We want a quadcopter kit for schools. Pupils of about 12 and up build it, program it, fly it by sight or through video goggles, crash it and mend it. Toy drones go in the bin after the first bad landing and teach nobody anything. Think 2,000 a year, with parts at no more than 220 dollars a kit, leaving out the pack, radio and goggles. Pupils get screws, plugs and hand tools, never a soldering iron. A hit on one corner should cost one cheap part.

Schools already own the packs: three cells, 11.1 V, 2200 mAh, 35C, 180 g, 105 x 34 x 24 mm, XT60 plug. Plan on about 620 W at full throttle, thrust of at least three times the flying weight, and six minutes of hovering. Ready to fly with the pack it should stay under 750 g. The storage boxes take 380 x 380 x 130 mm, and it goes in complete, propellers and aerials on. It should survive a 100 N knock on the nose or at a motor.

The radio is 2.4 GHz, the goggles are 5.8 GHz, and the classroom leads are micro-USB. The camera view must set by hand anywhere from level to 35 degrees up. For the coding lessons it needs lights pupils can program, and it must know its position and heading. It flies in gyms and on dry playing fields, so no rain.

---

**What the brief turns into**

My first estimate is 440 g without the pack and 620 g in flight. The load cases are:
- 7 N of thrust at each motor.
- 8 N from the pack: 28 N / 0.62 kg = 45 m/s², times 0.18 kg.
- 100 N on the nose or at a motor.

**Decisions**

1. **The circuit board is the frame.** The usual layout is a structural plate with separate power and control boards on it. That needs a wiring harness, and its high-current joints are normally soldered. Here one FR4 board, 113.6 x 204 x 2 mm, carries the arms, the pack's current and the flight controller, and everything plugs into it. The price is that a cracked board is the dearest loss, so the arms should break first.

2. **Four loose arms, not one cross.** A one-piece cross to the same motors would need a blank of about 242 x 240 mm, mostly scrap, and one broken limb would scrap it all. Four identical arms each come off with three screws.

3. **127 mm propellers.** The motors stand 209 x 207 mm apart, so the swept outline is 336 x 334 mm. Propellers of 178 mm would make it 387 mm and miss the box. The discs stay at least 80 mm apart, which leaves the middle free for pack and aerials. Bare blades at 17,600 rpm can cut a pupil, so a polycarbonate hoop stands 3 mm outside the tips of each propeller. Without guards the box has 22 mm a side to spare and the 750 g limit about 70 g, less the main board's copper; the four take 5.5 mm a side and about 46 g. Four struts carry each hoop from a foot under the arm, which the motor's own screws hold. The hoop is open for 60 degrees over the arm, so that it goes on from below. It keeps fingers out from the outer side, but not from above or below, nor through the gap, which faces the pack. So the propellers come off for lessons at the bench, and nobody reaches for the pack while they turn. How hard a push brings the hoop onto the blades is to be tested. Its free ends are the weak spot: they reach 35 mm past the last strut, and even if that holds firm, 3 x 3 x 2300 x 6.5 / 35³ = 3 N moves one the 3 mm to the blades. They need stiffening before the tool is cut.

4. **Arms of 4 mm glass-epoxy plate.** Carbon is stiffer but dearer, and it conducts, which is unwelcome on a circuit board.
   - The weakest section under an upward load crosses the two outer root screws: 19.3 mm of material, 85 mm from the motor. Thrust gives 7 x 85 / (19.3 x 4² / 6) = 12 MPa.
   - A 100 N knock gives 165 MPa, against about 400 MPa for the plate.
   - Taken at its 12.6 mm waist all along, the arm would sag 0.97 mm under thrust, at 22 GPa. Stock of 3.2 mm has only (3.2/4)³ = 51% of the stiffness.

5. **A chassis plate 25 mm below.** Fourteen aluminium posts and two camera brackets join it to the board. The bay shelters the video transmitter. A sponge squeezed from 14 to about 10 mm holds the transmitter in its pin sockets. Four windows in the chassis save 9 g, and two sensors soldered under the board look down through the rear pair: one follows the floor's pattern, the other measures the height. The first sees 42 degrees, which at the chassis's underside makes 24.7 x tan 21° = 9.5 mm to each side. Windows 20 mm long would leave it only 0.5 mm, so they are 22 mm. There are no feet; the aircraft stands on its screw heads.

6. **Motors with built-in speed controllers.** Power stages on the main board would put the dearest part at risk when one burns out. Here that costs one motor. Each lead carries plus, ground and throttle in one three-pole plug.
   - Each controller limits its supply to 14 A: 4 x 14 x 11.1 = 622 W. The plug is rated 15 A. With the 5 V converter the pack gives 57 A through a 60 A socket.
   - I estimate 6 N and 0.066 N m per propeller at full throttle, 17,600 rpm. The motor is rated 0.06 N m and peaks at 0.078, so full throttle is for bursts.
   - Hovering takes about 0.066 x 1.8 / 6 = 0.020 N m. There is no gearing; two ball bearings carry each shaft.

7. **The pack sits on a deck 12 mm above the board.** The receiver fits underneath. Foam and a strap hold the pack, 10 mm aft of centre, so that it clears its plug and offsets the camera.

8. **The camera hangs between two milled brackets.** A 5 mm post, low at the front, guards the lens. At mid-span, 100 x 25 / 4 = 625 N mm on a solid 5 mm section gives 51 MPa. Two M2 screws with wave washers hold the tilt by friction, about 12 N mm under each head. The 12 g camera asks about 5 N mm at 45 m/s², with its weight taken 10 mm from the pivot. The lens meets the guard post at 6 degrees down, and the case meets the brackets at 38.5 degrees up.

9. **The aerials are kept apart.** The video antenna stands on the board at the nose and tops out at 115 mm. Above the pack it would reach about 71 + 80 = 151 mm and miss the box. GPS and compass sit at the tail, away from the pack's socket. The two receiver aerials rise rearward in nylon tubes and end more than 10 mm outside the propeller discs.

**Wires and power**

- Each motor lead runs on top of its arm, under one tie, to a socket beside the deck.
- Camera, receiver and GPS use small plugs. The camera's lead has a loop for the tilt.
- A short coaxial lead joins transmitter and antenna socket.
- The micro-USB socket is on the left wing, its mouth 0.7 mm over the edge. USB alone runs processor, receiver and GPS; lamps and video need the pack.
- The motors' supply has no fuse, because a blown one would drop the aircraft. But a short after a crash or a bad repair can start a fire, and drops it anyway, so a replaceable fuse must go in behind the battery socket; it has to carry 57 A and blow on a dead short, its rating to be settled by test. That rating sets the fuse's size and holder, so the model doesn't have it yet; the need is missed so far and holds up the release. Pulling the pack's plug cuts all power to the motors.

**Making 2,000 a year**

- Main board: four layers of 70 µm copper, parts soldered at the factory.
- Arms, chassis, battery plate: drilled and routed as bare boards, then tumbled, so that edges don't chafe leads and strap. Flat outlines need no moulds. The 4 mm plate is thicker than usual board stock, so it is ordered as unclad laminate.
- Brackets: milled, tapped and anodised aluminium. Two die-casting tools, one per hand, are hard to repay at this volume.
- Propeller guards: moulded polycarbonate. The hoop stands 30 mm above its foot, so a flat plate won't do, and 8,000 equal guards a year can repay one tool. It opens without slides once the struts are filled out to the hoop's inner face, which still overhangs them by 0.3 mm.
- Battery pad: die-cut foam. Antenna tubes: sawn nylon tube.
- Bought: motors, propellers, posts, screws, camera, radios, antenna, connectors, strap. Frame screws are M3 with one 2 mm key and locking patches.

**Building it**

1. Stick on the receiver, fit the antenna socket, and plug in the transmitter.
2. Screw the four short posts to the board.
3. Stack brackets, guard post and camera into a cage, and screw it under the board.
4. Screw fourteen posts to the chassis, then fix it under the board at tail and nose. No post is loose when the arms go on. Stick on the GPS.
5. Screw each motor to its arm, with the guard under the same four screws, and each arm through the board into three posts. Plug in and tie the lead.
6. Push on the aerial tubes, then fit deck, pad and strap.
7. Fit the antenna, and the propellers last.

To change an arm, pull the plug, cut the tie and undo three arm screws and four motor screws. The posts stay on the chassis.

**Check against the brief**

- Box 380 x 380 x 130 mm: met, 347 x 345 x 115 mm over the guards.
- Under 750 g with pack: to be weighed. The pieces add up to about 545 g, over my first estimate, so about 725 g in flight. That leaves about 25 g for the main fuse, but the sum takes the main board as bare glass-epoxy. Its copper can add 14,500 x 0.28 x 7.1 / 1000 = 29 g, so the chassis must probably get lighter before release, as the guards have to get stronger.
- About 620 W: met, 622 W for the motors at 11.1 V.
- Three times the flying weight: to be tested; 24 N / 7.1 N = 3.4 by estimate, but 24 N / 7.4 N = 3.2 at 750 g, before the guards cost any thrust.
- Six minutes: to be tested; 80% of 2.2 Ah at an estimated 13.2 A gives 8 minutes. At 750 g it would take 13.2 x (750/725)^1.5 = 14 A, which leaves 7.5 minutes.
- View from level to 35 degrees up: met, 6 down to 38.5 up.
- 100 N on the nose: to be tested. The guard post has ample margin if ordered in 6061-T6, 51 MPa against about 240; the brackets' thin ribs need proving, with their stress worked out first.
- 100 N at a motor: missed by the guard in a side knock, otherwise to be tested. The arm has margin, even if its screw holes double the stress to 330 MPa, but a post may bend. A side knock meets the propeller guard first, and that won't survive it: shared by four uprights of 2 x 1.9 mm under the hoop, it gives 25 x 8 / 1.2 = 170 MPa, against about 60 MPa for polycarbonate. The uprights must grow from 1.2 to at least 25 x 8 / 60 = 3.3 mm³ of section modulus.
- One cheap part per corner hit: to be tested. I expect arms to crack from about 240 N, or 120 N if the holes double the stress. That the board outlasts them isn't shown: how it shares the bending with posts and chassis has to be worked out. The guard reaches furthest out and may break as well, with the propeller inside it, and posts may bend. All are screwed-on spares, but losing several misses the need, so they must be matched until only one gives way.
- No soldering by pupils, hand tools only: met.
- School pack, micro-USB, 2.4 and 5.8 GHz: met.
- Programmable lights: met with twelve RGB lamps. Heading: a compass gives it, to be tested with the motors running, as their currents can pull it off.
- Position: met on playing fields by GPS; to be tested in gyms, where its signal is too weak to rely on. There the optical-flow and distance sensors track the floor from 80 mm up, to be tested on a shiny, plain one. They add to the cost.
- Dry use: met; nothing is sealed.
- 220 dollars: not costed, so not shown; a parts list priced for 2,000 a year must settle it before release. Glass-epoxy instead of carbon, the board as frame, one arm shape and bought posts serve it.

Tight spots: the receiver tubes pass the deck's edge at about 0.2 mm, and one deck ear passes the battery socket at 0.6 mm. Screw play and routing tolerance can use up the 0.2 mm, so the deck's edge must be cut back at the tubes.

design.py (build123d, millimetres) builds the pieces and their assembly, and ends with product, the parts list, where each made piece names the folder of its shop programs. Its other words: bodies: what moves as one, the first standing still; joins: how the copies of a body hold; joints: a tree, each at 0 in the pose drawn; holds_by: the pair that keeps a setting, or hand, or load; stops: copies that meet at the end of a range; cables: drawn only; order: each copy with the way it comes from, and how far; show: about six seconds of the product at work; in_place: wound, tied or threaded where it sits; yearly: how many are made in a year; spec: the ratings, loads, sizes and flows of such a product; drives: what moves each axis; tools: tool points with their payload; balances: it walks, flies, swims or balances. Part 1 of 2:

FILE: design.py
"""Classroom FPV quadcopter. The main board is the frame; the nose points to -y and the aircraft's left is +x."""
import math

from build123d import *


# ---------------------------------------------------------------- screws, posts and levels
M3, M3_CLEAR, M3_WIDE = 3, 3.2, 3.4  # ISO 273 fine and medium; the medium hole is for the chassis and under the motors
HEAD_D, HEAD_H, HEAD_KEY = 5.7, 1.65, 2  # ISO 7380 M3
SHORT_SCREW, MEDIUM_SCREW, LONG_SCREW = 6, 7, 12
POST_D, LONG_POST, SHORT_POST, POST_THREAD = 5, 25, 12, 8
CHASSIS_T, BOARD_T, ARM_T, DECK_T, PAD_T, TAPE_T = 2, 2, 4, 2, 2, 1
CHASSIS_Z = HEAD_H  # the aircraft stands on the heads of its chassis screws
CHASSIS_TOP = CHASSIS_Z + CHASSIS_T
BOARD_Z = CHASSIS_TOP + LONG_POST
BOARD_TOP = BOARD_Z + BOARD_T
DECK_Z = BOARD_TOP + SHORT_POST

# ---------------------------------------------------------------- arm: along +x from its inner screw
ROOT_X, ROOT_Y, ROOT_PITCH = 40, 39, 9  # the three root screws form a right angle
ARM_L, ARM_PAD_D, ARM_EDGE = 91.5, 33, 4.6
ARM_SHOULDER = 13.8  # half width at the root
ARM_WAIST = (47, 6.3)  # along, half width
ARM_NECK = (82, 12.6)  # where the flank runs into the pad
ARM_TIP_R, ARM_CORNER_R, ARM_NECK_R = 4, 2, 6
SHAFT_OPENING = 8
MOTOR_CROSS = (16, 19)  # the usual M3 cross of 22 mm stators
ROOT_STEP = ROOT_PITCH / math.sqrt(2)
ROOT_HOLES = [(0, 0), (ROOT_STEP, ROOT_STEP), (ROOT_STEP, -ROOT_STEP)]
MOTOR_HOLES = [(MOTOR_CROSS[k % 2] / 2 * math.cos(math.radians(45 + 90 * k)), MOTOR_CROSS[k % 2] / 2 * math.sin(math.radians(45 + 90 * k))) for k in range(4)]
# name, side of x, side of y, turning (1 counter-clockwise), angle of the first blade
ROTORS = [("front right", -1, -1, 1, 86), ("front left", 1, -1, -1, 86), ("rear left", 1, 1, 1, 90), ("rear right", -1, 1, -1, 96)]
FRAME_HOLES = [(sx * (ROOT_X + dx), sy * (ROOT_Y + dy)) for _, sx, sy, _, _ in ROTORS for dx, dy in ((0, 0), (ROOT_PITCH, 0), (0, ROOT_PITCH))]

# ---------------------------------------------------------------- main board: corners (x, y, radius) of its left half, nose to tail
NOSE_Y, TAIL_Y, TONGUE, NOSE_LOBE, WING, WING_NOTCH = -103, 101, 16.4, 17.2, 56.8, 50.8
BOARD_FLANK = [(TONGUE, 61.5, 5), (28, 54.6, 12), (35, 54.6, 4), (39, 52.8, 4), (44, 52.8, 3), (53.8, 43, 3), (53.8, 36.5, 3), (WING, 33, 4), (WING, 22.5, 3), (WING_NOTCH, 17, 3)]
BOARD_HALF = [(NOSE_LOBE, NOSE_Y, 4.5), (NOSE_LOBE, -96, 4), (TONGUE, -93.5, 4), *[(x, -y, r) for x, y, r in BOARD_FLANK], *BOARD_FLANK[::-1], (TONGUE, TAIL_Y, 4)]
NOSE_SCREW = (12.4, -99)
NOSE_HOLES = [(side * NOSE_SCREW[0], NOSE_SCREW[1]) for side in (1, -1)]
TAIL_HOLES = [(side * NOSE_SCREW[0], TAIL_Y - 4) for side in (1, -1)]  # two long posts carry the tail
SMA_AT, SMA_HOLE = (0, -83.5), 6.5  # SMA bulkhead, 1/4-36
LAMPS = [(51.3, -27.4), (44.5, -18), (44.5, -7.5), (44.5, 7.5), (44.5, 18), (51.3, 27.4)]  # one wing
LAMP_W, LAMP_H, LAMP_WINDOW = 5, 1.6, 4
USB_W, USB_L, USB_H, USB_WALL = 7.5, 5, 2.5, 0.3  # micro-USB B without a flange, Amphenol 10118193-0002LF
USB_EDGE, USB_MOUTH, USB_LEGS, USB_SLOT = 1.45, 2.15, 6.6, (1.2, 0.5)  # the board's edge and the mouth lie this far ahead of its two legs
USB_AT = (WING_NOTCH - USB_EDGE, 0)  # the mouth overhangs the edge, as its maker asks
TVS_BACK = 7.4  # the port's TVS array lies under the board, this far behind the socket's legs
XT60_AT, XT60_PITCH, XT60_HOLE = (10.8, -55.7), 7.2, 4.5
MR30_X, MR30_Y, MR30_PITCH, MR30_HOLE = 28, 3, 3.5, 1.9
MR30_PEG, MR30_PEG_HOLE = (6.5, 5), 1  # Amass MR30PW-FB
DIP_AT, DIP_ROWS, DIP_HOLE, PIN_PITCH = (-3.8, -52.5), 7.62, 0.8, 2.54
VIDEO_ROW_X, VIDEO_ROW_Y, VIDEO_HOLE = 14, -68, 1
CAMERA_SOCKET_AT, RECEIVER_SOCKET_AT, GPS_SOCKET_AT = (0, -99.5), (0, 37), (2, 59)

# ---------------------------------------------------------------- chassis: corners of its left half
CHASSIS_FLANK = [(TONGUE, 60.5, 5), (26, 54.6, 10), (32, 54.5, 8), (36.5, 52.3, 5), (42.5, 52.3, 4), (45, 45.3, 3), (50.5, 44.3, 4), (53.4, 38.5, 4), (54, 34.5, 4), (WING, 31, 4), (WING, 19.5, 5), (49, 13.5, 5)]
CHASSIS_HALF = [(TONGUE, NOSE_Y, 4), *[(x, -y, r) for x, y, r in CHASSIS_FLANK], *CHASSIS_FLANK[::-1], (TONGUE, TAIL_Y, 4)]
CHASSIS_HOLES = FRAME_HOLES + TAIL_HOLES + NOSE_HOLES
LIGHTENING_W, LIGHTENING_L, LIGHTENING_R, CHASSIS_RIB = 28, 22, 5, 8  # four windows lighten it under the middle of the board
FLOOR_VIEW = ((LIGHTENING_W + CHASSIS_RIB) / 2, (LIGHTENING_L + CHASSIS_RIB) / 2)  # the floor sensors hang under the board, over the middle of the rear windows
FLOW_W, FLOW_H, RANGER_W, RANGER_L, RANGER_H = 6, 2.28, 2.5, 4.9, 1.56  # PMW3901 and VL53L1X

# ---------------------------------------------------------------- battery deck
DECK_W, DECK_L, DECK_R = 39, 100, 3
DECK_POST, EAR_ROOT, EAR_R = (24.7, 50), (17, 44.5), 4.3
DECK_HOLES = [(sx * DECK_POST[0], sy * DECK_POST[1]) for _, sx, sy, _, _ in ROTORS]
PACK_Y = 10  # strapped this far aft, the pack clears its plug and balances the camera to within 4 mm
SLOTS, SLOT_PITCH, SLOT_L, SLOT_W = 9, 10.5, 28, 4.2
PAD_W, PAD_L, PAD_R = 35, 98, 2.5
STRAP_W, STRAP_T, STRAP_Y, STRAP_END_R = 20, 1.8, -5, 4
STITCH_EDGE, STITCH_W, STITCH_DEPTH = 1.5, 0.6, 0.2
RING_WIRE, RING_X, RING_LOW, RING_HIGH = 2, -20.5, 31, 39.5  # heights over the deck's underside
STRAP_RUN = [(RING_X - 1.6, RING_LOW - 1), (-23.4, 24), (-23.4, -STRAP_T / 2), (23.6, -STRAP_T / 2), (23.6, 22), (12, 33.5), (-3, 37), (RING_X, RING_HIGH - 1.9)]
STRAP_BENDS = [10, 4, 4, 20, 22, 40]
STRAP_TAB = [(RING_X, RING_HIGH + 1.9), (-3, 40), (19, 35.5)]

# ---------------------------------------------------------------- motor: heights over the arm
BASE_D, BASE_H, BASE_FLOOR, BASE_WALL = 27, 7.2, 3.2, 1.2
GROOVES, GROOVE_W, GROOVE_DEPTH = (2.4, 4, 5.6), 0.7, 0.45
ARCH_W, ARCH_H, LEAD_NOTCH = 6, 1.4, 7
BEARING_BORE, BEARING_D, BEARING_W, INNER_RING_D = 4, 9, 4, 5.6  # size 684
BEARING_ZS = (2.2, 12)
TUBE_D, TUBE_FOOT_D, TUBE_BORE = 11, 12.4, 8
CONTROLLER_Z, CONTROLLER_T = 3.6, 1
STATOR_D, STACK, STACK_Z, TEETH, TOOTH_W, YOKE_D, SHOE_T, SLOT_MOUTH = 22, 5, 9.7, 12, 1.6, 13.6, 0.7, 1.2
COIL_W, COIL_HEAD = 3.4, 1.6
AIR_GAP, MAGNETS, MAGNET_ARC, MAGNET_H = 0.25, 14, 20, 6
BELL_D, BELL_Z, BELL_TOP, FLUX_WALL = 28, 7.6, 16.8, 1.1
SEAT_Z, SEAT_D, WINDOWS, WINDOW_RS, SPOKE_W = 21, 12, 6, (6.8, 11.4), 2.8
STUD_D, STUD_L, STUD_THREAD = 5, 15.5, 10  # M5; it passes right through the nut's nylon ring
COLLAR_D, COLLAR_Z, PRESS = 7, 17.6, 0.02  # the cap is pressed onto the shaft down to its collar
SHIM_T, CLIP_T, CLIP_GROOVE, CLIP_D, SHAFT_END = 0.5, 0.6, 3.2, 7, 0.4

# ---------------------------------------------------------------- propeller
PROP_D, PROP_PITCH, BLADES, STEEPEST = 127, 114, 3, 28  # size 5045
HUB_D, HUB_H, HUB_BORE, HUB_DRAFT = 13.6, 8, 5.1, 0.5
HUB_POCKET_R, HUB_POCKET_W, HUB_POCKET_H = 4.6, 1.5, 4
BLADE_Z, TIP_RISE, WINGLET, TRAILING_EDGE, CAMBER = 4.3, 1.5, 0.9, 0.25, 0.04
# radius, leading edge, trailing edge, thickness
BLADE_ROWS = [(4.5, 4.2, 4.2, 2.8), (12, 5.6, 6, 2), (19, 6.4, 8, 1.6), (26, 6.8, 8.6, 1.4), (33, 6.8, 8.3, 1.3), (40, 6.6, 7.3, 1.2), (47, 6.1, 6.1, 1.1),
              (53, 5.3, 4.8, 0.9), (58, 4.3, 3.8, 0.8), (61.5, 3.3, 3.1, 0.7), (PROP_D / 2, 1.6, 2.9, 0.5)]
AEROFOIL = [(0, 0), (0.01, 0.28), (0.04, 0.54), (0.12, 0.83), (0.3, 1), (0.5, 0.88), (0.75, 0.53), (1, 0)]  # NACA four-digit: along the chord from the nose, share of the thickness
NUT_FLANGE_D, NUT_AF, NUT_HEX_H, NUT_H = 11.8, 8, 4.6, 6.8  # DIN 6926 M5

# ---------------------------------------------------------------- propeller guard: heights over the underside of its foot
FOOT_T, FOOT_LOBE_R, FOOT_LOBE_W, MOTOR_SCREW = 3, 20, 8, 10  # the motor's screws pass through foot and arm
HOOP_R, HOOP_W, HOOP_LOW, HOOP_HIGH, HOOP_GAP = PROP_D / 2 + 3, 2.5, 30.5, 35.5, 60  # open over the arm, so that it goes on from below
STRUTS, STRUT_W, STRUT_START, STRUT_RANGE = 4, 2.4, -120, 320  # 80 degrees apart
STRUT_SIDE = [(17.5, 0), (22, 0), (HOOP_R + 2.2, 22), (HOOP_R + 2.2, 32), (HOOP_R + 0.3, 32), (HOOP_R + 0.3, 25), (17.5, 8)]  # radius, height

# ---------------------------------------------------------------- motor lead, in the arm's coordinates
SLEEVE_W, SLEEVE_H, SLEEVE_WALL = 6.4, 3.2, 0.4
LEAD_LOW, LEAD_HIGH = ARM_T + SLEEVE_H / 2, ARM_T + CONTROLLER_Z + CONTROLLER_T + 0.8
TIE_X, TIE_W, TIE_T, TIE_HEAD = 43, 2.5, 1, (4.7, 4, 4.6)
LEAD_WAY = [(77, 0, LEAD_HIGH), (69, 0, 8.1), (60, 0, 6.3), (51, 0, LEAD_LOW + 0.1), (TIE_X, 0, LEAD_LOW + 0.1), (33, 0, LEAD_LOW + 0.1), (24, 0.6, 6.1), (15, 2.3, 7.1), (5, 5.2, 7.6), (-4.5, 8, 6.9)]
POWER_WIRE, SIGNAL_WIRE, THIN_WIRE, WIRE_PITCH = 1.8, 1.3, 0.8, 1.85  # 20, 26 and 30 AWG in silicone
MR30_W, MR30_H, MR30_R, MR30_WALL = 11.5, 5.2, 1.4, 0.6
MR30_BACK, MR30_SHOULDER, MR30_NOSE = 4, 8, 14.1  # from the socket's legs
MR30_EARS, MR30_EAR_H = 15.4, 4
MR30_PIN, MR30_LEG, MR30_SLEEVE, PLUG_L, SHROUD_L = 2, 1.6, 2.8, 9.5, 5.5
PLUG_GRIP = 0.08  # contacts are this much tight
PLUG_BACK = MR30_SHOULDER + PLUG_L

# ---------------------------------------------------------------- camera and its brackets: (y, z) in the aircraft
PIVOT, GUARD, HORN = (-116, 17), (-132, 6), (-130, 25)
BAY, BRACKET_T, BOSS_H, BOSS_D, BOSS_CHAMFER, LUG_T = LONG_POST, 3, 0.9, 6, 0.4, 7.5
LUG_L, LUG_TAP, LUG_DRILL, TAP_DRILL = 9, 5.5, 8, 2.5  # the lug stands between chassis and board like a post
LUG_FRONT, LUG_BACK = NOSE_SCREW[1] - LUG_L / 2, NOSE_SCREW[1] + LUG_L / 2
BRACKET_SIDE = [(LUG_BACK, BOARD_Z, 0.5), (-107, BOARD_Z, 6), (-122, 22.5, 4.5), (-131, 32, 3.4), (-135.6, 21, 16), (-136.2, 1.6, 3.7), (-128, 2.6, 4), (-118, 8.5, 10), (-108, CHASSIS_TOP, 6), (LUG_BACK, CHASSIS_TOP, 0.5)]
BRACKET_WINDOWS = [[(-120, 14.5, 1.7), (-131.8, 22.3, 1.7), (-131.8, 9.5, 1.7)], [(-105.5, 26, 1.7), (-113.5, 17, 1.7), (-105.5, 7, 1.7)]]
CHEEK_X = BAY / 2 + BOSS_H + BRACKET_T  # outer face of a bracket
M2, M2_CLEAR, PIVOT_SCREW, PIVOT_THREAD = 2, 2.2, 8, 4.4
WAVE_D, WAVE_T = 5, 0.5  # DIN 137 wave washers keep the tilt stiff
CAMERA_TILT, TILT_DOWN, TILT_UP = 30, -6, 38.5
CASE_W, CASE_R, CASE_BACK, CASE_FRONT, CASE_NOSE, CASE_WALL = BAY, 2.5, 6, 3.5, 8.5, 1.2
LENS_THREAD, LENS_D, LENS_FRONT, LENS_HEAD, LOCK_RING_D, LOCK_RING_T, GLASS_D = 12, 13.6, 17.5, 5, 15.6, 2.5, 6
CAMERA_PORT_Z, CASE_LID = 8.5, 2
SEAM_W, SEAM_DEPTH = 0.3, 0.2  # between the halves of a bought case

# ---------------------------------------------------------------- radios and small plugs
SMA_THREAD, SMA_PITCH, SMA_BARREL, SMA_BASE, SMA_AF = 6.35, 0.706, 12, 7, 8
SMA_WASHER_D, SMA_WASHER_T, SMA_NUT_T, SMA_PLUG_L, SMA_ENGAGE = 10.2, 0.6, 2, 8.5, 5
SMA_FERRULE, COAX_D, COAX_BEND, WIRE_BEND = 5, 1.8, 7, 3
ANTENNA_Z = BOARD_Z + SMA_BARREL - SMA_ENGAGE
STEM_D, BOOT_D, CAP_Z, CAP_D, CAP_SKIRT, CAP_WALL = 3.8, 6, 66, 34, 8, 1  # heights over the antenna's plug
SOCKET_H, SOCKET_W, HEADER_H, HEADER_PIN, HEADER_ENTRY = 8.5, 2.5, 2.5, 0.64, 6  # 2.54 mm pin rows
VTX_W, VTX_L, VTX_T, VTX_PORT_Y, SHIELD_H = 32, 22, 1, 8, 3
SHIELD_GAP = LONG_POST - SOCKET_H - HEADER_H - VTX_T - SHIELD_H
CUSHION_W, CUSHION_BITE = 14, 0.2  # a sponge cube, squeezed from 14 to 10, holds the transmitter in its sockets with 10 N
GPS_Y, GPS_D, GPS_H, GPS_WALL, TAPE_W = 82.5, 35, 9.2, 1, 18
GPS_SEAM_Z, GPS_HOOD_D, GPS_HOOD_OUT = 3.6, 5, 0.5
RECEIVER_Y, RECEIVER_W, RECEIVER_L, RECEIVER_H, RECEIVER_WALL = 13, 24, 22, 6.6, 0.8
# The aerials pass close under the deck's edge and end 11 outside the rear propellers' discs, too short to be bent into them.
AERIAL_ROOT, AERIAL_SPREAD, AERIAL_RISE = (11.5, 15, 35.3), 60, 31
AERIAL_D, AERIAL_WALL, AERIAL_L, AERIAL_SOCKET, AERIAL_GRIP = 2.5, 0.5, 65, 6, 0.3  # the soft grommet and cap stretch by the grip
GROMMET_D, GROMMET_BEAD_D, GROMMET_LIP, GROMMET_SEAT_D = 4, 4.8, 0.8, 6
AERIAL_CAP_D, AERIAL_CAP_L = 3.8, 15
SH_H, SH_L, SH_DEPTH, SH_PLUG_H, SH_PLUG_L = 2.9, 4.2, 3, 2, 5  # JST SH, 1 mm pitch
XT60_W, XT60_T, XT60_H, XT60_CORNER, XT60_WALL, XT60_DEPTH, XT60_PIN = 15.6, 8.1, 15.7, 2.6, 0.7, 8, 3.5
XT60_COLLAR_D, XT60_COLLAR_Z, XT60_COLLAR_H = 5.3, 3, 1.5  # the housing is moulded round a collar on each contact
DIP_W, DIP_H = 9.8, 4.2

ON_FLOOR = (Align.CENTER, Align.CENTER, Align.MIN)
HANGING = (Align.CENTER, Align.CENTER, Align.MAX)


# ================================================================ sketch helpers
def outline(corners):
    """A closed outline through corners (u, v, radius)."""
    with BuildSketch(mode=Mode.PRIVATE) as sketch:
        Polygon(*[c[:2] for c in corners], align=None)
        for u, v, radius in corners:
            fillet(sketch.vertices().sort_by_distance((u, v, 0))[0], radius)
    face = sketch.sketch.face()
    return face if face.normal_at().Z > 0 else -face


def both_sides(half):
    return half + [(-x, y, r) for x, y, r in reversed(half)]


def half_section(*points):
    """The half section (radius, z) of a round piece, ready to revolve about z."""
    with BuildSketch(Plane.XZ, mode=Mode.PRIVATE) as sketch:
        Polygon(*points, align=None)
    return sketch.sketch


def across(y):
    """A sketch plane at y whose axes are x and z; it extrudes toward -y."""
    return Plane.XZ.offset(-y)


def row(count, pitch):
    return [(k - (count - 1) / 2) * pitch for k in range(count)]


# ================================================================ frame
def board_outline():
    return outline(both_sides(BOARD_HALF))


def mounting_holes():
    return CHASSIS_HOLES + DECK_HOLES


def make_main_board():
    with BuildPart() as board:
        extrude(board_outline(), BOARD_T)
        with BuildSketch():
            with Locations(*mounting_holes()):
                Circle(M3_CLEAR / 2)
            with Locations(SMA_AT):
                Circle(SMA_HOLE / 2)
            with Locations(*[(XT60_AT[0] + x, XT60_AT[1]) for x in row(2, XT60_PITCH)]):
                Circle(XT60_HOLE / 2)
            for _, sx, sy, _, _ in ROTORS:
                with Locations(*[(sx * MR30_X + x, sy * MR30_Y) for x in row(3, MR30_PITCH)]):
                    Circle(MR30_HOLE / 2)
                with Locations(*[(sx * MR30_X + x, sy * (MR30_Y + y)) for x, y in mr30_pegs()]):
                    Circle(MR30_PEG_HOLE / 2)
            with Locations(USB_AT), GridLocations(0, USB_LEGS, 1, 2):
                SlotOverall(*USB_SLOT, rotation=90)
            with Locations(DIP_AT), GridLocations(PIN_PITCH, DIP_ROWS, 3, 2):
                Circle(DIP_HOLE / 2)
            for side, pins in ((-1, 5), (1, 6)):
                with Locations(*[(side * VIDEO_ROW_X, VIDEO_ROW_Y + y) for y in row(pins, PIN_PITCH)]):
                    Circle(VIDEO_HOLE / 2)
        extrude(amount=BOARD_T, mode=Mode.SUBTRACT)
    return board.part


def arm_outline():
    tip = -ARM_EDGE * math.sqrt(2)
    with BuildSketch(mode=Mode.PRIVATE) as plan:
        with BuildLine():
            Polyline((tip + ARM_SHOULDER, -ARM_SHOULDER), (tip, 0), (tip + ARM_SHOULDER, ARM_SHOULDER))
            for side in (1, -1):
                ThreePointArc((tip + ARM_SHOULDER, side * ARM_SHOULDER), (ARM_WAIST[0], side * ARM_WAIST[1]), (ARM_NECK[0], side * ARM_NECK[1]))
            Line((ARM_NECK[0], -ARM_NECK[1]), ARM_NECK)
        make_face()
        with Locations((ARM_L, 0)):
            Circle(ARM_PAD_D / 2)
        fillet(plan.vertices().filter_by(lambda v: v.X > ARM_WAIST[0] and abs(v.Y) > 1), ARM_NECK_R)
        fillet(plan.vertices().filter_by(lambda v: abs(abs(v.Y) - ARM_SHOULDER) < 0.01 and v.X < ARM_WAIST[0]), ARM_CORNER_R)
        fillet(plan.vertices().sort_by(Axis.X)[0], ARM_TIP_R)
    return plan.sketch


def make_arm():
    with BuildPart() as arm:
        extrude(arm_outline(), ARM_T, dir=(0, 0, 1))
        with Locations(*ROOT_HOLES):
            Cylinder(M3_CLEAR / 2, ARM_T, align=ON_FLOOR, mode=Mode.SUBTRACT)
        with Locations((ARM_L, 0)):
            with Locations(*MOTOR_HOLES):
                Cylinder(M3_WIDE / 2, ARM_T, align=ON_FLOOR, mode=Mode.SUBTRACT)
            Cylinder(SHAFT_OPENING / 2, ARM_T, align=ON_FLOOR, mode=Mode.SUBTRACT)
    return arm.part


def chassis_outline():
    return outline(both_sides(CHASSIS_HALF))


def make_chassis():
    with BuildPart() as chassis:
        extrude(chassis_outline(), CHASSIS_T)
        with Locations(*CHASSIS_HOLES):
            Cylinder(M3_WIDE / 2, CHASSIS_T, align=ON_FLOOR, mode=Mode.SUBTRACT)
        with BuildSketch():
            with GridLocations(LIGHTENING_W + CHASSIS_RIB, LIGHTENING_L + CHASSIS_RIB, 2, 2):
                RectangleRounded(LIGHTENING_W, LIGHTENING_L, LIGHTENING_R)
        extrude(amount=CHASSIS_T, mode=Mode.SUBTRACT)
    return chassis.part


def deck_outline():
    with BuildSketch(mode=Mode.PRIVATE) as plan:
        Rectangle(DECK_W, DECK_L)
        for _, sx, sy, _, _ in ROTORS:
            root, post = Vector(sx * EAR_ROOT[0], sy * EAR_ROOT[1]), Vector(sx * DECK_POST[0], sy * DECK_POST[1])
            SlotCenterPoint(root, post, 2 * EAR_R)
        fillet(plan.vertices().filter_by(lambda v: abs(abs(v.X) - DECK_W / 2) < 0.01 or abs(abs(v.Y) - DECK_L / 2) < 0.01 and abs(v.X) < DECK_W / 2), DECK_R)
    return plan.sketch


def deck_slots():
    with BuildSketch(mode=Mode.PRIVATE) as slots:
        with GridLocations(0, SLOT_PITCH, 1, SLOTS):
            SlotOverall(SLOT_L, SLOT_W)
    return slots.sketch


def make_battery_plate():
    with BuildPart() as plate:
        extrude(deck_outline(), DECK_T, dir=(0, 0, 1))
        extrude(deck_slots(), DECK_T, mode=Mode.SUBTRACT)
        with Locations(*DECK_HOLES):
            Cylinder(M3_CLEAR / 2, DECK_T, align=ON_FLOOR, mode=Mode.SUBTRACT)
    return plate.part


def make_battery_pad():
    with BuildPart() as pad:
        with BuildSketch():
            RectangleRounded(PAD_W, PAD_L, PAD_R)
        extrude(amount=PAD_T)
        extrude(deck_slots(), PAD_T, mode=Mode.SUBTRACT)
    return pad.part


def strap_section(y, thick):
    with BuildSketch(across(y), mode=Mode.PRIVATE) as section:
        for way, bends in ((STRAP_RUN, STRAP_BENDS), (STRAP_TAB, 60)):
            with BuildLine():
                FilletPolyline(*way, radius=bends)
                offset(amount=thick / 2, kind=Kind.ARC)
            make_face()
        with Locations((RING_X, RING_LOW), (RING_X, RING_HIGH)):  # sewn round one bar of the ring, doubled back round the other
            Circle(RING_WIRE / 2 + STRAP_T + 0.1)
            Circle(RING_WIRE / 2, mode=Mode.SUBTRACT)
    return section.sketch


def make_strap():
    middle = STRAP_W - 2 * (STITCH_EDGE + STITCH_W)
    with BuildPart() as strap:
        extrude(strap_section(STRAP_W / 2, STRAP_T - 2 * STITCH_DEPTH), STRAP_W)  # a row of stitches draws it in along each edge
        for y, width in ((STRAP_W / 2, STITCH_EDGE), (middle / 2, middle), (STITCH_EDGE - STRAP_W / 2, STITCH_EDGE)):
            extrude(strap_section(y, STRAP_T), width)
        with BuildSketch(Plane.XY.offset(STRAP_TAB[-1][1] - STRAP_T)):  # the free end has round corners
            with Locations((STRAP_TAB[-1][0], 0)):
                Rectangle(2 * STRAP_END_R, STRAP_W)
            with Locations((STRAP_TAB[-1][0] - STRAP_W / 2 + 0.5, 0)):
                RectangleRounded(STRAP_W, STRAP_W + 0.2, STRAP_END_R, mode=Mode.SUBTRACT)
        extrude(amount=3 * STRAP_T, mode=Mode.SUBTRACT)
    return strap.part


def make_strap_ring():
    with BuildPart() as ring:
        with BuildSketch(Plane.YZ.offset(RING_X), mode=Mode.PRIVATE) as loop:
            with Locations((0, (RING_LOW + RING_HIGH) / 2)):
                RectangleRounded(STRAP_W + 2 * RING_WIRE, RING_HIGH - RING_LOW, 0.9 * RING_WIRE)
        with BuildSketch(across(0)):
            with Locations((RING_X, RING_LOW)):
                Circle(RING_WIRE / 2)
        sweep(path=loop.sketch.face().outer_wire())
    return ring.part


def bracket_solid():
    """The right bracket, lying on its outer face: x is the aircraft's y, y its z, and z points into the camera bay."""
    point = TAP_DRILL / 2 / math.tan(math.radians(59))
    with BuildPart(mode=Mode.PRIVATE) as bracket:
        extrude(outline(BRACKET_SIDE), LUG_T)
        with Locations((LUG_FRONT, PIVOT[1], BRACKET_T)):  # all but the lug is thinned to the cheek
            Box(2 * BAY, 2 * BAY, LUG_T, align=(Align.MAX, Align.CENTER, Align.MIN), mode=Mode.SUBTRACT)
        with Locations(*[(y, z, BRACKET_T) for y, z in (PIVOT, GUARD, HORN)]):
            Cylinder(BOSS_D / 2, BOSS_H - BOSS_CHAMFER, align=ON_FLOOR)
            with Locations((0, 0, BOSS_H)):  # lead-in for the camera and the guard post
                Cone(BOSS_D / 2, BOSS_D / 2 - BOSS_CHAMFER, BOSS_CHAMFER, align=HANGING)
        for window in BRACKET_WINDOWS:
            extrude(outline(window), LUG_T, mode=Mode.SUBTRACT)
        for at, d in ((PIVOT, M2_CLEAR), (GUARD, M3_CLEAR), (HORN, M3_CLEAR)):
            with Locations(at):
                Cylinder(d / 2, LUG_T, align=ON_FLOOR, mode=Mode.SUBTRACT)
        with Locations(*[Plane((NOSE_SCREW[1], z, CHEEK_X - NOSE_SCREW[0]), z_dir=(0, out, 0)) for z, out in ((BOARD_Z, 1), (CHASSIS_TOP, -1))]):
            Cylinder(M3 / 2, LUG_TAP, align=HANGING, mode=Mode.SUBTRACT)
            Cylinder(TAP_DRILL / 2, LUG_DRILL - point, align=HANGING, mode=Mode.SUBTRACT)
            with Locations((0, 0, point - LUG_DRILL)):
                Cone(0, TAP_DRILL / 2, point, align=HANGING, mode=Mode.SUBTRACT)
    return bracket.part


def make_right_bracket():
    with BuildPart() as bracket:
        add(bracket_solid())
    return bracket.part


def make_left_bracket():
    with BuildPart() as bracket:
        mirror(bracket_solid(), Plane.YZ)
    return bracket.part


# ================================================================ propellers
def blade_section(radius, lead, trail, thick):
    """A cambered aerofoil with a round nose, set at the pitch angle of its radius; the last one droops to form the winglet."""
    angle = min(math.radians(STEEPEST), math.atan(PROP_PITCH / (2 * math.pi * radius)))
    chord, aft, up = (lead + trail) / math.cos(angle), -Vector(math.cos(angle), math.sin(angle)), Vector(-math.sin(angle), math.cos(angle))
    nose = Vector(lead, BLADE_Z + TIP_RISE * (2 * radius / PROP_D) ** 3 - WINGLET * (radius == PROP_D / 2) + lead * math.tan(angle))
    back, face = ([nose + aft * chord * u + up * (CAMBER * chord * 4 * u * (1 - u) + side * (thick * share + TRAILING_EDGE * u ** 3) / 2) for u, share in AEROFOIL] for side in (1, -1))
    with BuildSketch(Plane.YZ.offset(radius), mode=Mode.PRIVATE) as section:
        with BuildLine():
            Spline(*back[::-1], *face[1:])
            Line(face[-1], back[-1])
        make_face()
    return section.sketch


def propeller_solid():
    lean = HUB_H * math.tan(math.radians(HUB_DRAFT))
    with BuildPart(mode=Mode.PRIVATE) as blade:
        loft([blade_section(*r) for r in BLADE_ROWS])
    with BuildPart(mode=Mode.PRIVATE) as propeller:
        Cone(HUB_D / 2, HUB_D / 2 - lean, HUB_H, align=ON_FLOOR)
        fillet(propeller.edges().sort_by(Axis.Z)[-1], 0.5)
        with PolarLocations(0, BLADES):
            add(blade.part)
        Cone(HUB_BORE / 2 + lean, HUB_BORE / 2, HUB_H, align=ON_FLOOR, mode=Mode.SUBTRACT)  # on the M5 stud
        with BuildSketch():  # the hub is cored from below
            with PolarLocations(HUB_POCKET_R, 2 * BLADES, 30):
                SlotOverall(2 * HUB_POCKET_W, HUB_POCKET_W, rotation=90)
        extrude(amount=HUB_POCKET_H, taper=2 * HUB_DRAFT, mode=Mode.SUBTRACT)
    return propeller.part


def make_normal_propeller():
    with BuildPart() as propeller:
        add(propeller_solid())
    return propeller.part


def make_reverse_propeller():
    with BuildPart() as propeller:
        mirror(propeller_solid(), Plane.XZ)
    return propeller.part


def make_propeller_nut():  # one body with its nylon ring
    with BuildPart() as nut:
        with BuildSketch():
            RegularPolygon(NUT_AF / 2, 6, major_radius=False)
        extrude(amount=NUT_HEX_H)
        revolve(half_section((0, 0), (NUT_FLANGE_D / 2, 0), (NUT_FLANGE_D / 2, 0.8), (3.8, 1.7), (3.8, NUT_H), (0, NUT_H)), Axis.Z)
        fillet(nut.edges().sort_by(Axis.Z)[-1], 0.9)
        Cylinder(STUD_D / 2, NUT_H, align=ON_FLOOR, mode=Mode.SUBTRACT)
        with Locations((0, 0, NUT_H)):  # the rim is rolled over the ring
            Cylinder(STUD_D / 2 + 0.3, 0.4, align=HANGING, mode=Mode.SUBTRACT)
    return nut.part


def make_propeller_guard():  # the arm leaves toward -x, through the gap in the hoop
    lean, side = (HOOP_HIGH - HOOP_LOW) * math.tan(math.radians(HUB_DRAFT)), PROP_D * math.tan(math.radians(HOOP_GAP / 2))
    with BuildPart(mode=Mode.PRIVATE) as strut:
        with BuildSketch():
            Rectangle(2 * PROP_D, STRUT_W)
        extrude(amount=HOOP_HIGH, taper=HUB_DRAFT)
        with BuildSketch(Plane.XZ):
            Polygon(*STRUT_SIDE, align=None)
        extrude(amount=STRUT_W, both=True, mode=Mode.INTERSECT)
    with BuildPart() as guard:
        with BuildSketch():
            Circle(BASE_D / 2)
            with PolarLocations(FOOT_LOBE_R / 2, STRUTS, STRUT_START, STRUT_RANGE):
                Rectangle(FOOT_LOBE_R, FOOT_LOBE_W)
            Circle(SHAFT_OPENING / 2, mode=Mode.SUBTRACT)
            with Locations(*MOTOR_HOLES):
                Circle(M3_WIDE / 2, mode=Mode.SUBTRACT)
        extrude(amount=FOOT_T)
        with PolarLocations(0, STRUTS, STRUT_START, STRUT_RANGE):
            add(strut.part)
        revolve(half_section((HOOP_R, HOOP_LOW), (HOOP_R + HOOP_W, HOOP_LOW), (HOOP_R + HOOP_W - lean, HOOP_HIGH), (HOOP_R + lean, HOOP_HIGH)), Axis.Z)
        with BuildSketch(Plane.XY.offset(HOOP_LOW - 1)):
            Polygon((0, 0), (-PROP_D, side), (-PROP_D, -side), align=None)
        extrude(amount=HOOP_HIGH, mode=Mode.SUBTRACT)
    return guard.part


# ================================================================ motor with its controller; the lead leaves toward -x
def make_motor_base():
    rim, low, high = BASE_D / 2, BEARING_ZS[0] + BEARING_W, BEARING_ZS[1]
    with BuildPart() as base:
        revolve(half_section(
            (BEARING_D / 2, 0), (rim - 0.8, 0), (rim, 0.8), (rim, BASE_H), (rim - BASE_WALL, BASE_H), (rim - BASE_WALL, BASE_FLOOR),
            (TUBE_FOOT_D / 2 + 0.2, BASE_FLOOR), (TUBE_FOOT_D / 2 + 0.2, CONTROLLER_Z), (TUBE_FOOT_D / 2, CONTROLLER_Z), (TUBE_FOOT_D / 2, STACK_Z), (TUBE_D / 2, STACK_Z),
            (TUBE_D / 2, high + BEARING_W - 0.3), (TUBE_D / 2 - 0.3, high + BEARING_W), (BEARING_D / 2 + 0.3, high + BEARING_W), (BEARING_D / 2, high + BEARING_W - 0.3),
            (BEARING_D / 2, high), (TUBE_BORE / 2, high), (TUBE_BORE / 2, low), (BEARING_D / 2, low)), Axis.Z)
        for z in GROOVES:  # cooling fins of the controller
            revolve(half_section((rim - GROOVE_DEPTH, z - GROOVE_W / 2), (rim, z - GROOVE_W / 2), (rim, z + GROOVE_W / 2), (rim - GROOVE_DEPTH, z + GROOVE_W / 2)), Axis.Z, mode=Mode.SUBTRACT)
        with BuildSketch():  # arches between the four feet
            with PolarLocations(rim, 4):
                Circle(ARCH_W / 2)
        extrude(amount=ARCH_H, mode=Mode.SUBTRACT)
        with Locations((-rim, 0, BASE_FLOOR)):
            Box(4 * BASE_WALL, LEAD_NOTCH, BASE_H, align=ON_FLOOR, mode=Mode.SUBTRACT)
        with Locations(*MOTOR_HOLES):
            Cylinder(M3 / 2, BASE_FLOOR, align=ON_FLOOR, mode=Mode.SUBTRACT)
    return base.part


def make_motor_controller():
    with BuildPart() as controller:
        with BuildSketch(Plane.XY.offset(CONTROLLER_Z)):
            Circle(BASE_D / 2 - BASE_WALL - 0.1)
            Circle(TUBE_FOOT_D / 2, mode=Mode.SUBTRACT)
        extrude(amount=CONTROLLER_T)
        with Locations((0, 0, CONTROLLER_Z + CONTROLLER_T)):
            with PolarLocations(9.2, 6, -90, 216):  # three half bridges
                Box(3.3, 3.3, 1, align=ON_FLOOR)
            with PolarLocations(9.2, 1, 130):  # processor
                Box(3, 3, 0.9, align=ON_FLOOR)
            with PolarLocations(9.2, 2, -145, 36):  # capacitors
                Box(3.2, 1.6, 1.6, align=ON_FLOOR)
            with PolarLocations(9.2, 1, -111):  # shunt of the current limiter
                Box(3.2, 1.6, 0.6, align=ON_FLOOR)
            with Locations((-9, 0)), GridLocations(0, WIRE_PITCH, 1, 3):  # solder joints of the lead
                Box(2, 1.3, 1.5, align=ON_FLOOR)
    return controller.part


def make_motor_stator():
    with BuildPart() as stator:
        with BuildSketch(Plane.XY.offset(STACK_Z)):
            Circle(STATOR_D / 2)
            Circle(STATOR_D / 2 - SHOE_T, mode=Mode.SUBTRACT)
            with PolarLocations(STATOR_D / 2, TEETH, 180 / TEETH):
                Rectangle(4 * SHOE_T, SLOT_MOUTH, mode=Mode.SUBTRACT)
            with PolarLocations((STATOR_D + YOKE_D - SHOE_T) / 4 - 0.2, TEETH):
                Rectangle((STATOR_D - YOKE_D) / 2, TOOTH_W)
            Circle(YOKE_D / 2)
            Circle(TUBE_D / 2, mode=Mode.SUBTRACT)
        extrude(amount=STACK)
    return stator.part


def make_motor_winding():
    with BuildPart(mode=Mode.PRIVATE) as coil:
        with BuildSketch(Plane.YZ.offset(YOKE_D / 2 + 0.1)):
            with Locations((0, STACK_Z + STACK / 2)):
                RectangleRounded(COIL_W, STACK + 2 * COIL_HEAD, 1.5)
                Rectangle(TOOTH_W, STACK, mode=Mode.SUBTRACT)
        extrude(amount=(STATOR_D - YOKE_D) / 2 - SHOE_T - 0.3)
    with BuildPart() as winding:
        with PolarLocations(0, TEETH):
            add(coil.part)
        with BuildSketch(Plane.XY.offset(STACK_Z - 1.2)):  # wires from coil to coil
            Circle(YOKE_D / 2 + 0.6)
            Circle(YOKE_D / 2 - 0.3, mode=Mode.SUBTRACT)
        extrude(amount=0.8)
    return winding.part


def ring_solid(outside, bore, height):
    with BuildPart() as ring:
        Cylinder(outside / 2, height, align=ON_FLOOR)
        Cylinder(bore / 2, height, align=ON_FLOOR, mode=Mode.SUBTRACT)
    return ring.part


def make_bearing_outer_ring():  # one body with its balls and shields
    return ring_solid(BEARING_D, INNER_RING_D + 0.1, BEARING_W)


def make_bearing_inner_ring():
    return ring_solid(INNER_RING_D, BEARING_BORE, BEARING_W)


def make_flux_ring():
    return ring_solid(BELL_D, BELL_D - 2 * FLUX_WALL, BELL_TOP - BELL_Z)


def make_magnet():
    inner, outer, low = STATOR_D / 2 + AIR_GAP, BELL_D / 2 - FLUX_WALL, STACK_Z + (STACK - MAGNET_H) / 2
    with BuildPart() as magnet:
        revolve(half_section((inner, low), (outer, low), (outer, low + MAGNET_H), (inner, low + MAGNET_H)), Axis.Z, MAGNET_ARC)
    return magnet.part


def make_bell_cap():
    rim, spigot, bore = BELL_D / 2, BELL_D / 2 - FLUX_WALL, (STUD_D - PRESS) / 2
    with BuildPart() as cap:
        revolve(half_section(
            (bore, COLLAR_Z), (4, COLLAR_Z), (4.5, SEAT_Z - 1.8), (7, SEAT_Z - 1.8),
            (spigot - 1, BELL_TOP + 0.5), (spigot - 1, BELL_TOP - 1.2), (spigot, BELL_TOP - 1.2), (spigot, BELL_TOP), (rim, BELL_TOP), (rim, BELL_TOP + 0.3),
            (WINDOW_RS[1], SEAT_Z - 1.7), (SEAT_D / 2, SEAT_Z - 0.4), (SEAT_D / 2, SEAT_Z), (bore, SEAT_Z)), Axis.Z)
        with BuildSketch(Plane.XY.offset(BELL_TOP)) as windows:
            Circle(WINDOW_RS[1] - 0.1)
            Circle(WINDOW_RS[0], mode=Mode.SUBTRACT)
            with PolarLocations(rim / 2, WINDOWS):
                Rectangle(rim, SPOKE_W, mode=Mode.SUBTRACT)
            fillet(windows.vertices(), 1.3)
        extrude(amount=SEAT_Z - BELL_TOP, mode=Mode.SUBTRACT)
    return cap.part


def make_motor_shaft():
    shaft_r, groove, race, top = BEARING_BORE / 2, BEARING_ZS[0] - SHIM_T, BEARING_ZS[1] + BEARING_W, SEAT_Z + STUD_L
    with BuildPart() as shaft:
        revolve(half_section(
            (0, SHAFT_END), (shaft_r - 0.3, SHAFT_END), (shaft_r, SHAFT_END + 0.3), (shaft_r, groove - CLIP_T), (CLIP_GROOVE / 2, groove - CLIP_T), (CLIP_GROOVE / 2, groove), (shaft_r, groove),
            (shaft_r, race), (INNER_RING_D / 2 - 0.1, race), (INNER_RING_D / 2 - 0.1, race + 0.4), (COLLAR_D / 2, race + 0.6), (COLLAR_D / 2, COLLAR_Z),
            (STUD_D / 2, COLLAR_Z), (STUD_D / 2, top - 0.5), (STUD_D / 2 - 0.5, top), (1.2, top), (1.2, top - 3), (0, top - 3.6)), Axis.Z)
    return shaft.part


def make_shaft_washer():
    return ring_solid(INNER_RING_D - 0.2, BEARING_BORE + 0.05, SHIM_T)


def make_shaft_clip():
    with BuildPart() as clip:
        with BuildSketch():
            Circle(CLIP_D / 2)
            Circle(CLIP_GROOVE / 2, mode=Mode.SUBTRACT)
            Polygon((0, 0), (CLIP_D, -0.9 * CLIP_D), (CLIP_D, 0.9 * CLIP_D), align=None, mode=Mode.SUBTRACT)
        extrude(amount=CLIP_T)
    return clip.part


# ================================================================ motor leads and plugs
def lead_planes(hand):
    """Planes square to the lead along its way; their x lies level."""
    way = [Vector(x, hand * y, z) for x, y, z in LEAD_WAY]
    headings = [way[min(k + 1, len(way) - 1)] - way[max(k - 1, 0)] for k in range(len(way))]
    return [Plane(at, x_dir=Vector(0, 0, 1).cross(heading), z_dir=heading) for at, heading in zip(way, headings)]


def sleeve_solid(hand):
    with BuildPart() as sleeve:
        for wall, mode in ((0, Mode.ADD), (SLEEVE_WALL, Mode.SUBTRACT)):
            for plane in lead_planes(hand):
                with BuildSketch(plane):
                    SlotOverall(SLEEVE_W - 2 * wall, SLEEVE_H - 2 * wall)
            loft(mode=mode)
    return sleeve.part


def make_red_sleeve():
    return sleeve_solid(1)


def make_black_sleeve():
    return sleeve_solid(-1)


def make_cable_tie():
    half, top = ARM_WAIST[1] + 0.25, LEAD_LOW + 0.1 + SLEEVE_H / 2
    with BuildPart() as tie:
        with BuildSketch(Plane.YZ.offset(-TIE_W / 2)):
            with BuildSketch(mode=Mode.PRIVATE) as bundle:
                Polygon((-half, 0), (half, 0), (half, ARM_T + 0.1), (SLEEVE_W / 2 - 0.6, top), (0.6 - SLEEVE_W / 2, top), (-half, ARM_T + 0.1), align=None)
            offset(bundle.sketch, TIE_T)
            add(bundle.sketch, mode=Mode.SUBTRACT)
        extrude(amount=TIE_W)
        with BuildSketch(Plane.XY.offset(1.6)):
            with Locations((0, half + 0.4 + TIE_HEAD[1] / 2)):
                RectangleRounded(*TIE_HEAD[:2], 0.6)
                Rectangle(TIE_W + 0.3, TIE_T + 0.3, mode=Mode.SUBTRACT)
        extrude(amount=TIE_HEAD[2])
    return tie.part


def mr30_section(y, inset=0):
    with BuildSketch(across(y), mode=Mode.PRIVATE) as section:
        with Locations((0, MR30_H / 2)):
            RectangleRounded(MR30_W - 2 * inset, MR30_H - 2 * inset, MR30_R - inset)
    return section.sketch


def mr30_poles(y, d):
    with BuildSketch(across(y), mode=Mode.PRIVATE) as poles:
        with Locations(*[(x, MR30_H / 2) for x in row(3, MR30_PITCH)]):
            Circle(d / 2)
    return poles.sketch


def mr30_pegs():
    return [(x, MR30_PEG[1]) for x in row(2, 2 * MR30_PEG[0])]


def make_motor_socket():  # MR30, female, lying: the origin is its middle leg, the nose faces +y
    with BuildPart() as socket:
        extrude(mr30_section(MR30_SHOULDER), MR30_SHOULDER - MR30_BACK)
        extrude(mr30_section(MR30_NOSE, MR30_WALL + 0.05), MR30_NOSE - MR30_SHOULDER)
        chamfer(socket.faces().sort_by(Axis.Y)[-1].edges(), 0.3)
        with Locations((0, MR30_PEG[1])):
            Box(MR30_EARS, 2 * (MR30_PEG[1] - MR30_BACK), MR30_EAR_H, align=ON_FLOOR)
        with Locations(*mr30_pegs()):
            Cylinder(MR30_PEG_HOLE / 2 - 0.1, MR30_EAR_H, align=ON_FLOOR, mode=Mode.SUBTRACT)
        extrude(mr30_poles(MR30_NOSE, MR30_SLEEVE), MR30_NOSE - MR30_BACK, mode=Mode.SUBTRACT)
    return socket.part


def make_motor_socket_pins():  # three contacts on bent legs, and a soldered peg in each ear
    with BuildPart() as pins:
        for x in row(3, MR30_PITCH):
            with BuildLine() as leg:
                FilletPolyline((x, 0, -BOARD_T - 0.8), (x, 0, MR30_H / 2), (x, MR30_BACK, MR30_H / 2), radius=1.5)
            with BuildSketch(Plane.XY.offset(-BOARD_T - 0.8)):
                with Locations((x, 0)):
                    Circle(MR30_LEG / 2)
            sweep(path=leg.line)
        extrude(mr30_poles(MR30_NOSE - 0.3, MR30_SLEEVE), MR30_NOSE - 0.3 - MR30_BACK)
        extrude(mr30_poles(MR30_NOSE, MR30_PIN - PLUG_GRIP), MR30_NOSE - MR30_SHOULDER, mode=Mode.SUBTRACT)
        with Locations(*[(x, y, -BOARD_T - 0.5) for x, y in mr30_pegs()]):
            Cylinder(MR30_PEG_HOLE / 2 - 0.1, BOARD_T + MR30_EAR_H + 0.3, align=ON_FLOOR)
    return pins.part


def make_motor_plug():  # MR30, male: its shell goes over the socket's nose, up to the shoulder
    with BuildPart() as plug:
        extrude(mr30_section(PLUG_BACK), PLUG_L)
        chamfer(plug.faces().filter_by(Plane.XZ).edges(), 0.2)
        extrude(mr30_section(MR30_NOSE + 0.2, MR30_WALL), PLUG_L, mode=Mode.SUBTRACT)
        extrude(mr30_poles(PLUG_BACK, MR30_SLEEVE), PLUG_L, mode=Mode.SUBTRACT)
    return plug.part


def make_motor_plug_contacts():
    with BuildPart() as contacts:
        extrude(mr30_poles(PLUG_BACK, MR30_PIN), PLUG_L - 1)
        chamfer(contacts.faces().group_by(Axis.Y)[0].edges(), 0.3)
        extrude(mr30_poles(PLUG_BACK + 2, MR30_SLEEVE), PLUG_BACK + 2 - (MR30_NOSE + 0.2))
    return contacts.part


def make_motor_plug_shroud():
    back = PLUG_BACK + SHROUD_L
    with BuildPart() as shroud:
        extrude(mr30_section(back), SHROUD_L)
        chamfer(shroud.faces().sort_by(Axis.Y)[-1].edges(), 0.5)
        extrude(mr30_section(back - 1, MR30_WALL), SHROUD_L - 1, mode=Mode.SUBTRACT)
        extrude(mr30_poles(back, 2.6), 1, mode=Mode.SUBTRACT)
        with Locations((0, back, MR30_H)), GridLocations(MR30_PITCH, 0, 2, 1):  # grooves for the fingers
            Box(1.2, 2 * (SHROUD_L - 1), SEAM_DEPTH, align=HANGING, mode=Mode.SUBTRACT)
    return shroud.part


# ================================================================ sockets and switch on the main board
def xt60_section(z, inset):
    w, t, corner = XT60_W / 2 - inset, XT60_T / 2 - inset, XT60_CORNER - 0.6 * inset
    with BuildSketch(Plane.XY.offset(z), mode=Mode.PRIVATE) as section:
        Polygon((w, -t), (w, t), (corner - w, t), (-w, t - corner), (-w, corner - t), (corner - w, -t), align=None)
    return section.sketch


def make_battery_socket():  # XT60, upright; its bevelled end is minus
    with BuildPart() as socket:
        extrude(xt60_section(0, 0), XT60_H)
        extrude(xt60_section(XT60_H - XT60_DEPTH, XT60_WALL), XT60_DEPTH, mode=Mode.SUBTRACT)
        with GridLocations(XT60_PITCH, 0, 2, 1):
            Cylinder(XT60_HOLE / 2 - 0.1, XT60_H, align=ON_FLOOR, mode=Mode.SUBTRACT)
            with Locations((0, 0, XT60_COLLAR_Z)):
                Cylinder(XT60_COLLAR_D / 2, XT60_COLLAR_H, align=ON_FLOOR, mode=Mode.SUBTRACT)
    return socket.part


def make_battery_socket_pins():
    with BuildPart() as pins:
        with GridLocations(XT60_PITCH, 0, 2, 1):
            with Locations((0, 0, -BOARD_T - 1)):
                Cylinder(XT60_HOLE / 2 - 0.1, XT60_H - XT60_DEPTH + BOARD_T + 1, align=ON_FLOOR)
            with Locations((0, 0, XT60_COLLAR_Z)):
                Cylinder(XT60_COLLAR_D / 2, XT60_COLLAR_H, align=ON_FLOOR)
            Cylinder(XT60_PIN / 2, XT60_H - 0.7, align=ON_FLOOR)
        fillet(pins.edges().group_by(Axis.Z)[-1], 0.8)
        with Locations((0, 0, XT60_H)), GridLocations(XT60_PITCH, 0, 2, 1):  # slit crosswise, so that they spring
            for turn in (0, 90):
                Box(XT60_PIN + 1, 0.5, XT60_DEPTH - 2, rotation=(0, 0, turn), align=HANGING, mode=Mode.SUBTRACT)
    return pins.part


def make_channel_switch():
    with BuildPart() as switch:
        Box(DIP_W, DIP_W, DIP_H, align=ON_FLOOR)
        with Locations((0, 0, DIP_H)), GridLocations(PIN_PITCH, 0, 3, 1):
            Box(1.5, 4.4, 1, align=HANGING, mode=Mode.SUBTRACT)
        with GridLocations(PIN_PITCH, DIP_ROWS, 3, 2):
            Cylinder(DIP_HOLE / 2 - 0.1, BOARD_T + 0.8, align=HANGING)
    return switch.part


def make_switch_slider():
    with BuildPart() as slider:
        Box(1.5, 4.4, 0.6, align=ON_FLOOR)
        with Locations((0, -1.2)):
            Box(1.5, 1.6, 1.8, align=ON_FLOOR)
    return slider.part


def make_lamp():
    with BuildPart() as lamp:
        Box(LAMP_W, LAMP_W, LAMP_H, align=ON_FLOOR)
        with GridLocations(LAMP_W, 3.3, 2, 2):  # four leads
            Box(0.5, 0.9, 0.9, align=ON_FLOOR)
        with Locations((0, 0, LAMP_H)):
            Cylinder(LAMP_WINDOW / 2, 0.15, align=HANGING, mode=Mode.SUBTRACT)
    return lamp.part

def make_usb_socket():  # the origin lies between its legs; the mouth faces +x, just over the edge of the wing
    with BuildPart() as socket:
        for wall, depth, mode in ((0, USB_L, Mode.ADD), (USB_WALL, USB_L - 1.2, Mode.SUBTRACT)):
            w, low, high = USB_W / 2 - wall, wall, USB_H - wall
            with BuildSketch(Plane.YZ.offset(USB_MOUTH)):
                Polygon((1 - w, low), (w - 1, low), (w, low + 1), (w, high), (-w, high), (-w, low + 1), align=None)
            extrude(amount=-depth, mode=mode)
        with Locations((USB_MOUTH - USB_L / 2 - 0.2, 0, USB_H - 0.9)):  # tongue
            Box(USB_L - 1.2, 5, 0.6)
        with Locations((USB_MOUTH - 1.8, 0, USB_H)), GridLocations(0, 4.6, 1, 2):  # windows for the plug's catches
            Box(1.2, 0.7, USB_WALL, align=HANGING, mode=Mode.SUBTRACT)
        with Locations((0, 0, 0.7)), GridLocations(0, USB_LEGS, 1, 2):  # legs, soldered in the board's slots
            Box(USB_WALL, 0.7, 1.7, align=HANGING)
    return socket.part


def make_flow_sensor():  # hangs under the board, its lens looks down
    with BuildPart() as sensor:
        Box(FLOW_W, FLOW_W, FLOW_H, align=HANGING)
        with Locations((0, 0, -FLOW_H)):
            Cylinder(1, 0.3, align=ON_FLOOR, mode=Mode.SUBTRACT)
    return sensor.part


def make_distance_sensor():  # hangs under the board; one window sends, the other receives
    with BuildPart() as sensor:
        Box(RANGER_W, RANGER_L, RANGER_H, align=HANGING)
        with Locations((0, 0, -RANGER_H)), GridLocations(0, 3, 1, 2):
            Cylinder(0.4, 0.2, align=ON_FLOOR, mode=Mode.SUBTRACT)
    return sensor.part


def pin_socket_solid(pins):  # hangs under the board
    with BuildPart() as socket:
        Box(SOCKET_W, pins * PIN_PITCH, SOCKET_H, align=HANGING)
        with GridLocations(0, PIN_PITCH, 1, pins):
            Cylinder(VIDEO_HOLE / 2 - 0.15, BOARD_T + 0.5, align=ON_FLOOR)
            with Locations((0, 0, -SOCKET_H)):
                Box(HEADER_PIN - PLUG_GRIP / 2, HEADER_PIN - PLUG_GRIP / 2, HEADER_ENTRY + 0.5, align=ON_FLOOR, mode=Mode.SUBTRACT)
    return socket.part


def make_five_pin_socket():
    return pin_socket_solid(5)


def make_six_pin_socket():
    return pin_socket_solid(6)


def small_socket_solid(ways):  # side entry, the mouth faces +y
    with BuildPart() as socket:
        Box(ways + 2, SH_L, SH_H, align=ON_FLOOR)
        with Locations((0, (SH_L - SH_DEPTH) / 2, SH_H / 2)):
            Box(ways + 1, SH_DEPTH, SH_PLUG_H, mode=Mode.SUBTRACT)
    return socket.part


def small_plug_solid(ways):  # its nose is the origin, the wires leave toward +y
    with BuildPart() as plug:
        Box(ways + 1 + PLUG_GRIP / 2, SH_PLUG_L, SH_PLUG_H + PLUG_GRIP / 2, align=(Align.CENTER, Align.MIN, Align.CENTER))
        with Locations((0, SH_PLUG_L - 0.5, 0)):
            Box(ways + 2, 1, SH_PLUG_H)
    return plug.part


def make_three_way_socket():
    return small_socket_solid(3)


def make_six_way_socket():
    return small_socket_solid(6)


def make_three_way_plug():
    return small_plug_solid(3)


def make_six_way_plug():
    return small_plug_solid(6)


# ================================================================ camera: the origin is its pivot, it looks toward -y
def make_camera_case():
    with BuildPart() as case:
        with BuildSketch(across(CASE_BACK)):
            RectangleRounded(CASE_W, CASE_W, CASE_R)
        extrude(amount=CASE_BACK + CASE_FRONT)
        for y, width, radius in ((CASE_FRONT, CASE_W, CASE_R), (CASE_FRONT + 2.4, CASE_W - 2.6, 4.6), (CASE_NOSE, LOCK_RING_D + 0.4, LOCK_RING_D / 2)):
            with BuildSketch(across(-y)):
                RectangleRounded(width, width, radius)
        loft()
        with BuildSketch(across(CASE_BACK - CASE_LID)):  # seam of the back cover
            RectangleRounded(CASE_W, CASE_W, CASE_R)
            RectangleRounded(CASE_W - 2 * SEAM_DEPTH, CASE_W - 2 * SEAM_DEPTH, CASE_R - SEAM_DEPTH, mode=Mode.SUBTRACT)
        extrude(amount=SEAM_W, mode=Mode.SUBTRACT)
        with BuildSketch(across(CASE_BACK - CASE_WALL)):  # room for the sensor board
            RectangleRounded(CASE_W - 2 * CASE_WALL, CASE_W - 2 * CASE_WALL, CASE_R - CASE_WALL)
        extrude(amount=CASE_BACK + CASE_FRONT - CASE_WALL, mode=Mode.SUBTRACT)
        with Locations(Plane.YZ.offset(CASE_W / 2), Plane.ZY.offset(CASE_W / 2)):
            Cylinder(2.2, PIVOT_THREAD + 0.8, align=HANGING)
            Cylinder(M2 / 2, PIVOT_THREAD, align=HANGING, mode=Mode.SUBTRACT)
        with BuildSketch(across(0)):
            Circle(LENS_THREAD / 2)
        extrude(amount=CASE_NOSE, mode=Mode.SUBTRACT)
        with Locations((0, CASE_BACK, CAMERA_PORT_Z)):  # socket of the camera's lead
            Box(6, 4, 4, align=(Align.CENTER, Align.CENTER, Align.CENTER))
            with Locations((0, 2 - SH_DEPTH / 2, 0)):
                Box(4, SH_DEPTH, SH_PLUG_H, mode=Mode.SUBTRACT)
    return case.part


def make_camera_sensor_board():
    with BuildPart() as board:
        with BuildSketch(across(CASE_BACK - 2)):
            RectangleRounded(CASE_W - 2 * CASE_WALL, CASE_W - 2 * CASE_WALL, CASE_R - CASE_WALL)
        extrude(amount=1.2)
        with BuildSketch(across(CASE_BACK - 3.2)):
            Rectangle(9, 9)
        extrude(amount=1.4)
    return board.part


def make_camera_lens():  # M12 lens with its knurled lock ring
    with BuildPart() as lens:
        with BuildSketch(across(-CASE_NOSE)):
            Circle(LOCK_RING_D / 2)
            with PolarLocations(LOCK_RING_D / 2, 24):
                Circle(0.4, mode=Mode.SUBTRACT)
        extrude(amount=LOCK_RING_T)
        with BuildSketch(across(-1)):
            Circle(LENS_THREAD / 2)
        extrude(amount=LENS_FRONT - LENS_HEAD - 1)
        with BuildSketch(across(LENS_HEAD - LENS_FRONT)):
            Circle(LENS_D / 2)
        extrude(amount=LENS_HEAD)
        with BuildSketch(across(LENS_HEAD - LENS_FRONT)):
            with PolarLocations(LENS_D / 2, 24):
                Circle(0.35)
        extrude(amount=LENS_HEAD / 2, mode=Mode.SUBTRACT)
        with Locations(across(-LENS_FRONT)):
            Cone(GLASS_D / 2, LENS_D / 2 - 1.8, 1, align=HANGING, mode=Mode.SUBTRACT)
            Cylinder(GLASS_D / 2, LENS_FRONT, align=HANGING, mode=Mode.SUBTRACT)
    return lens.part
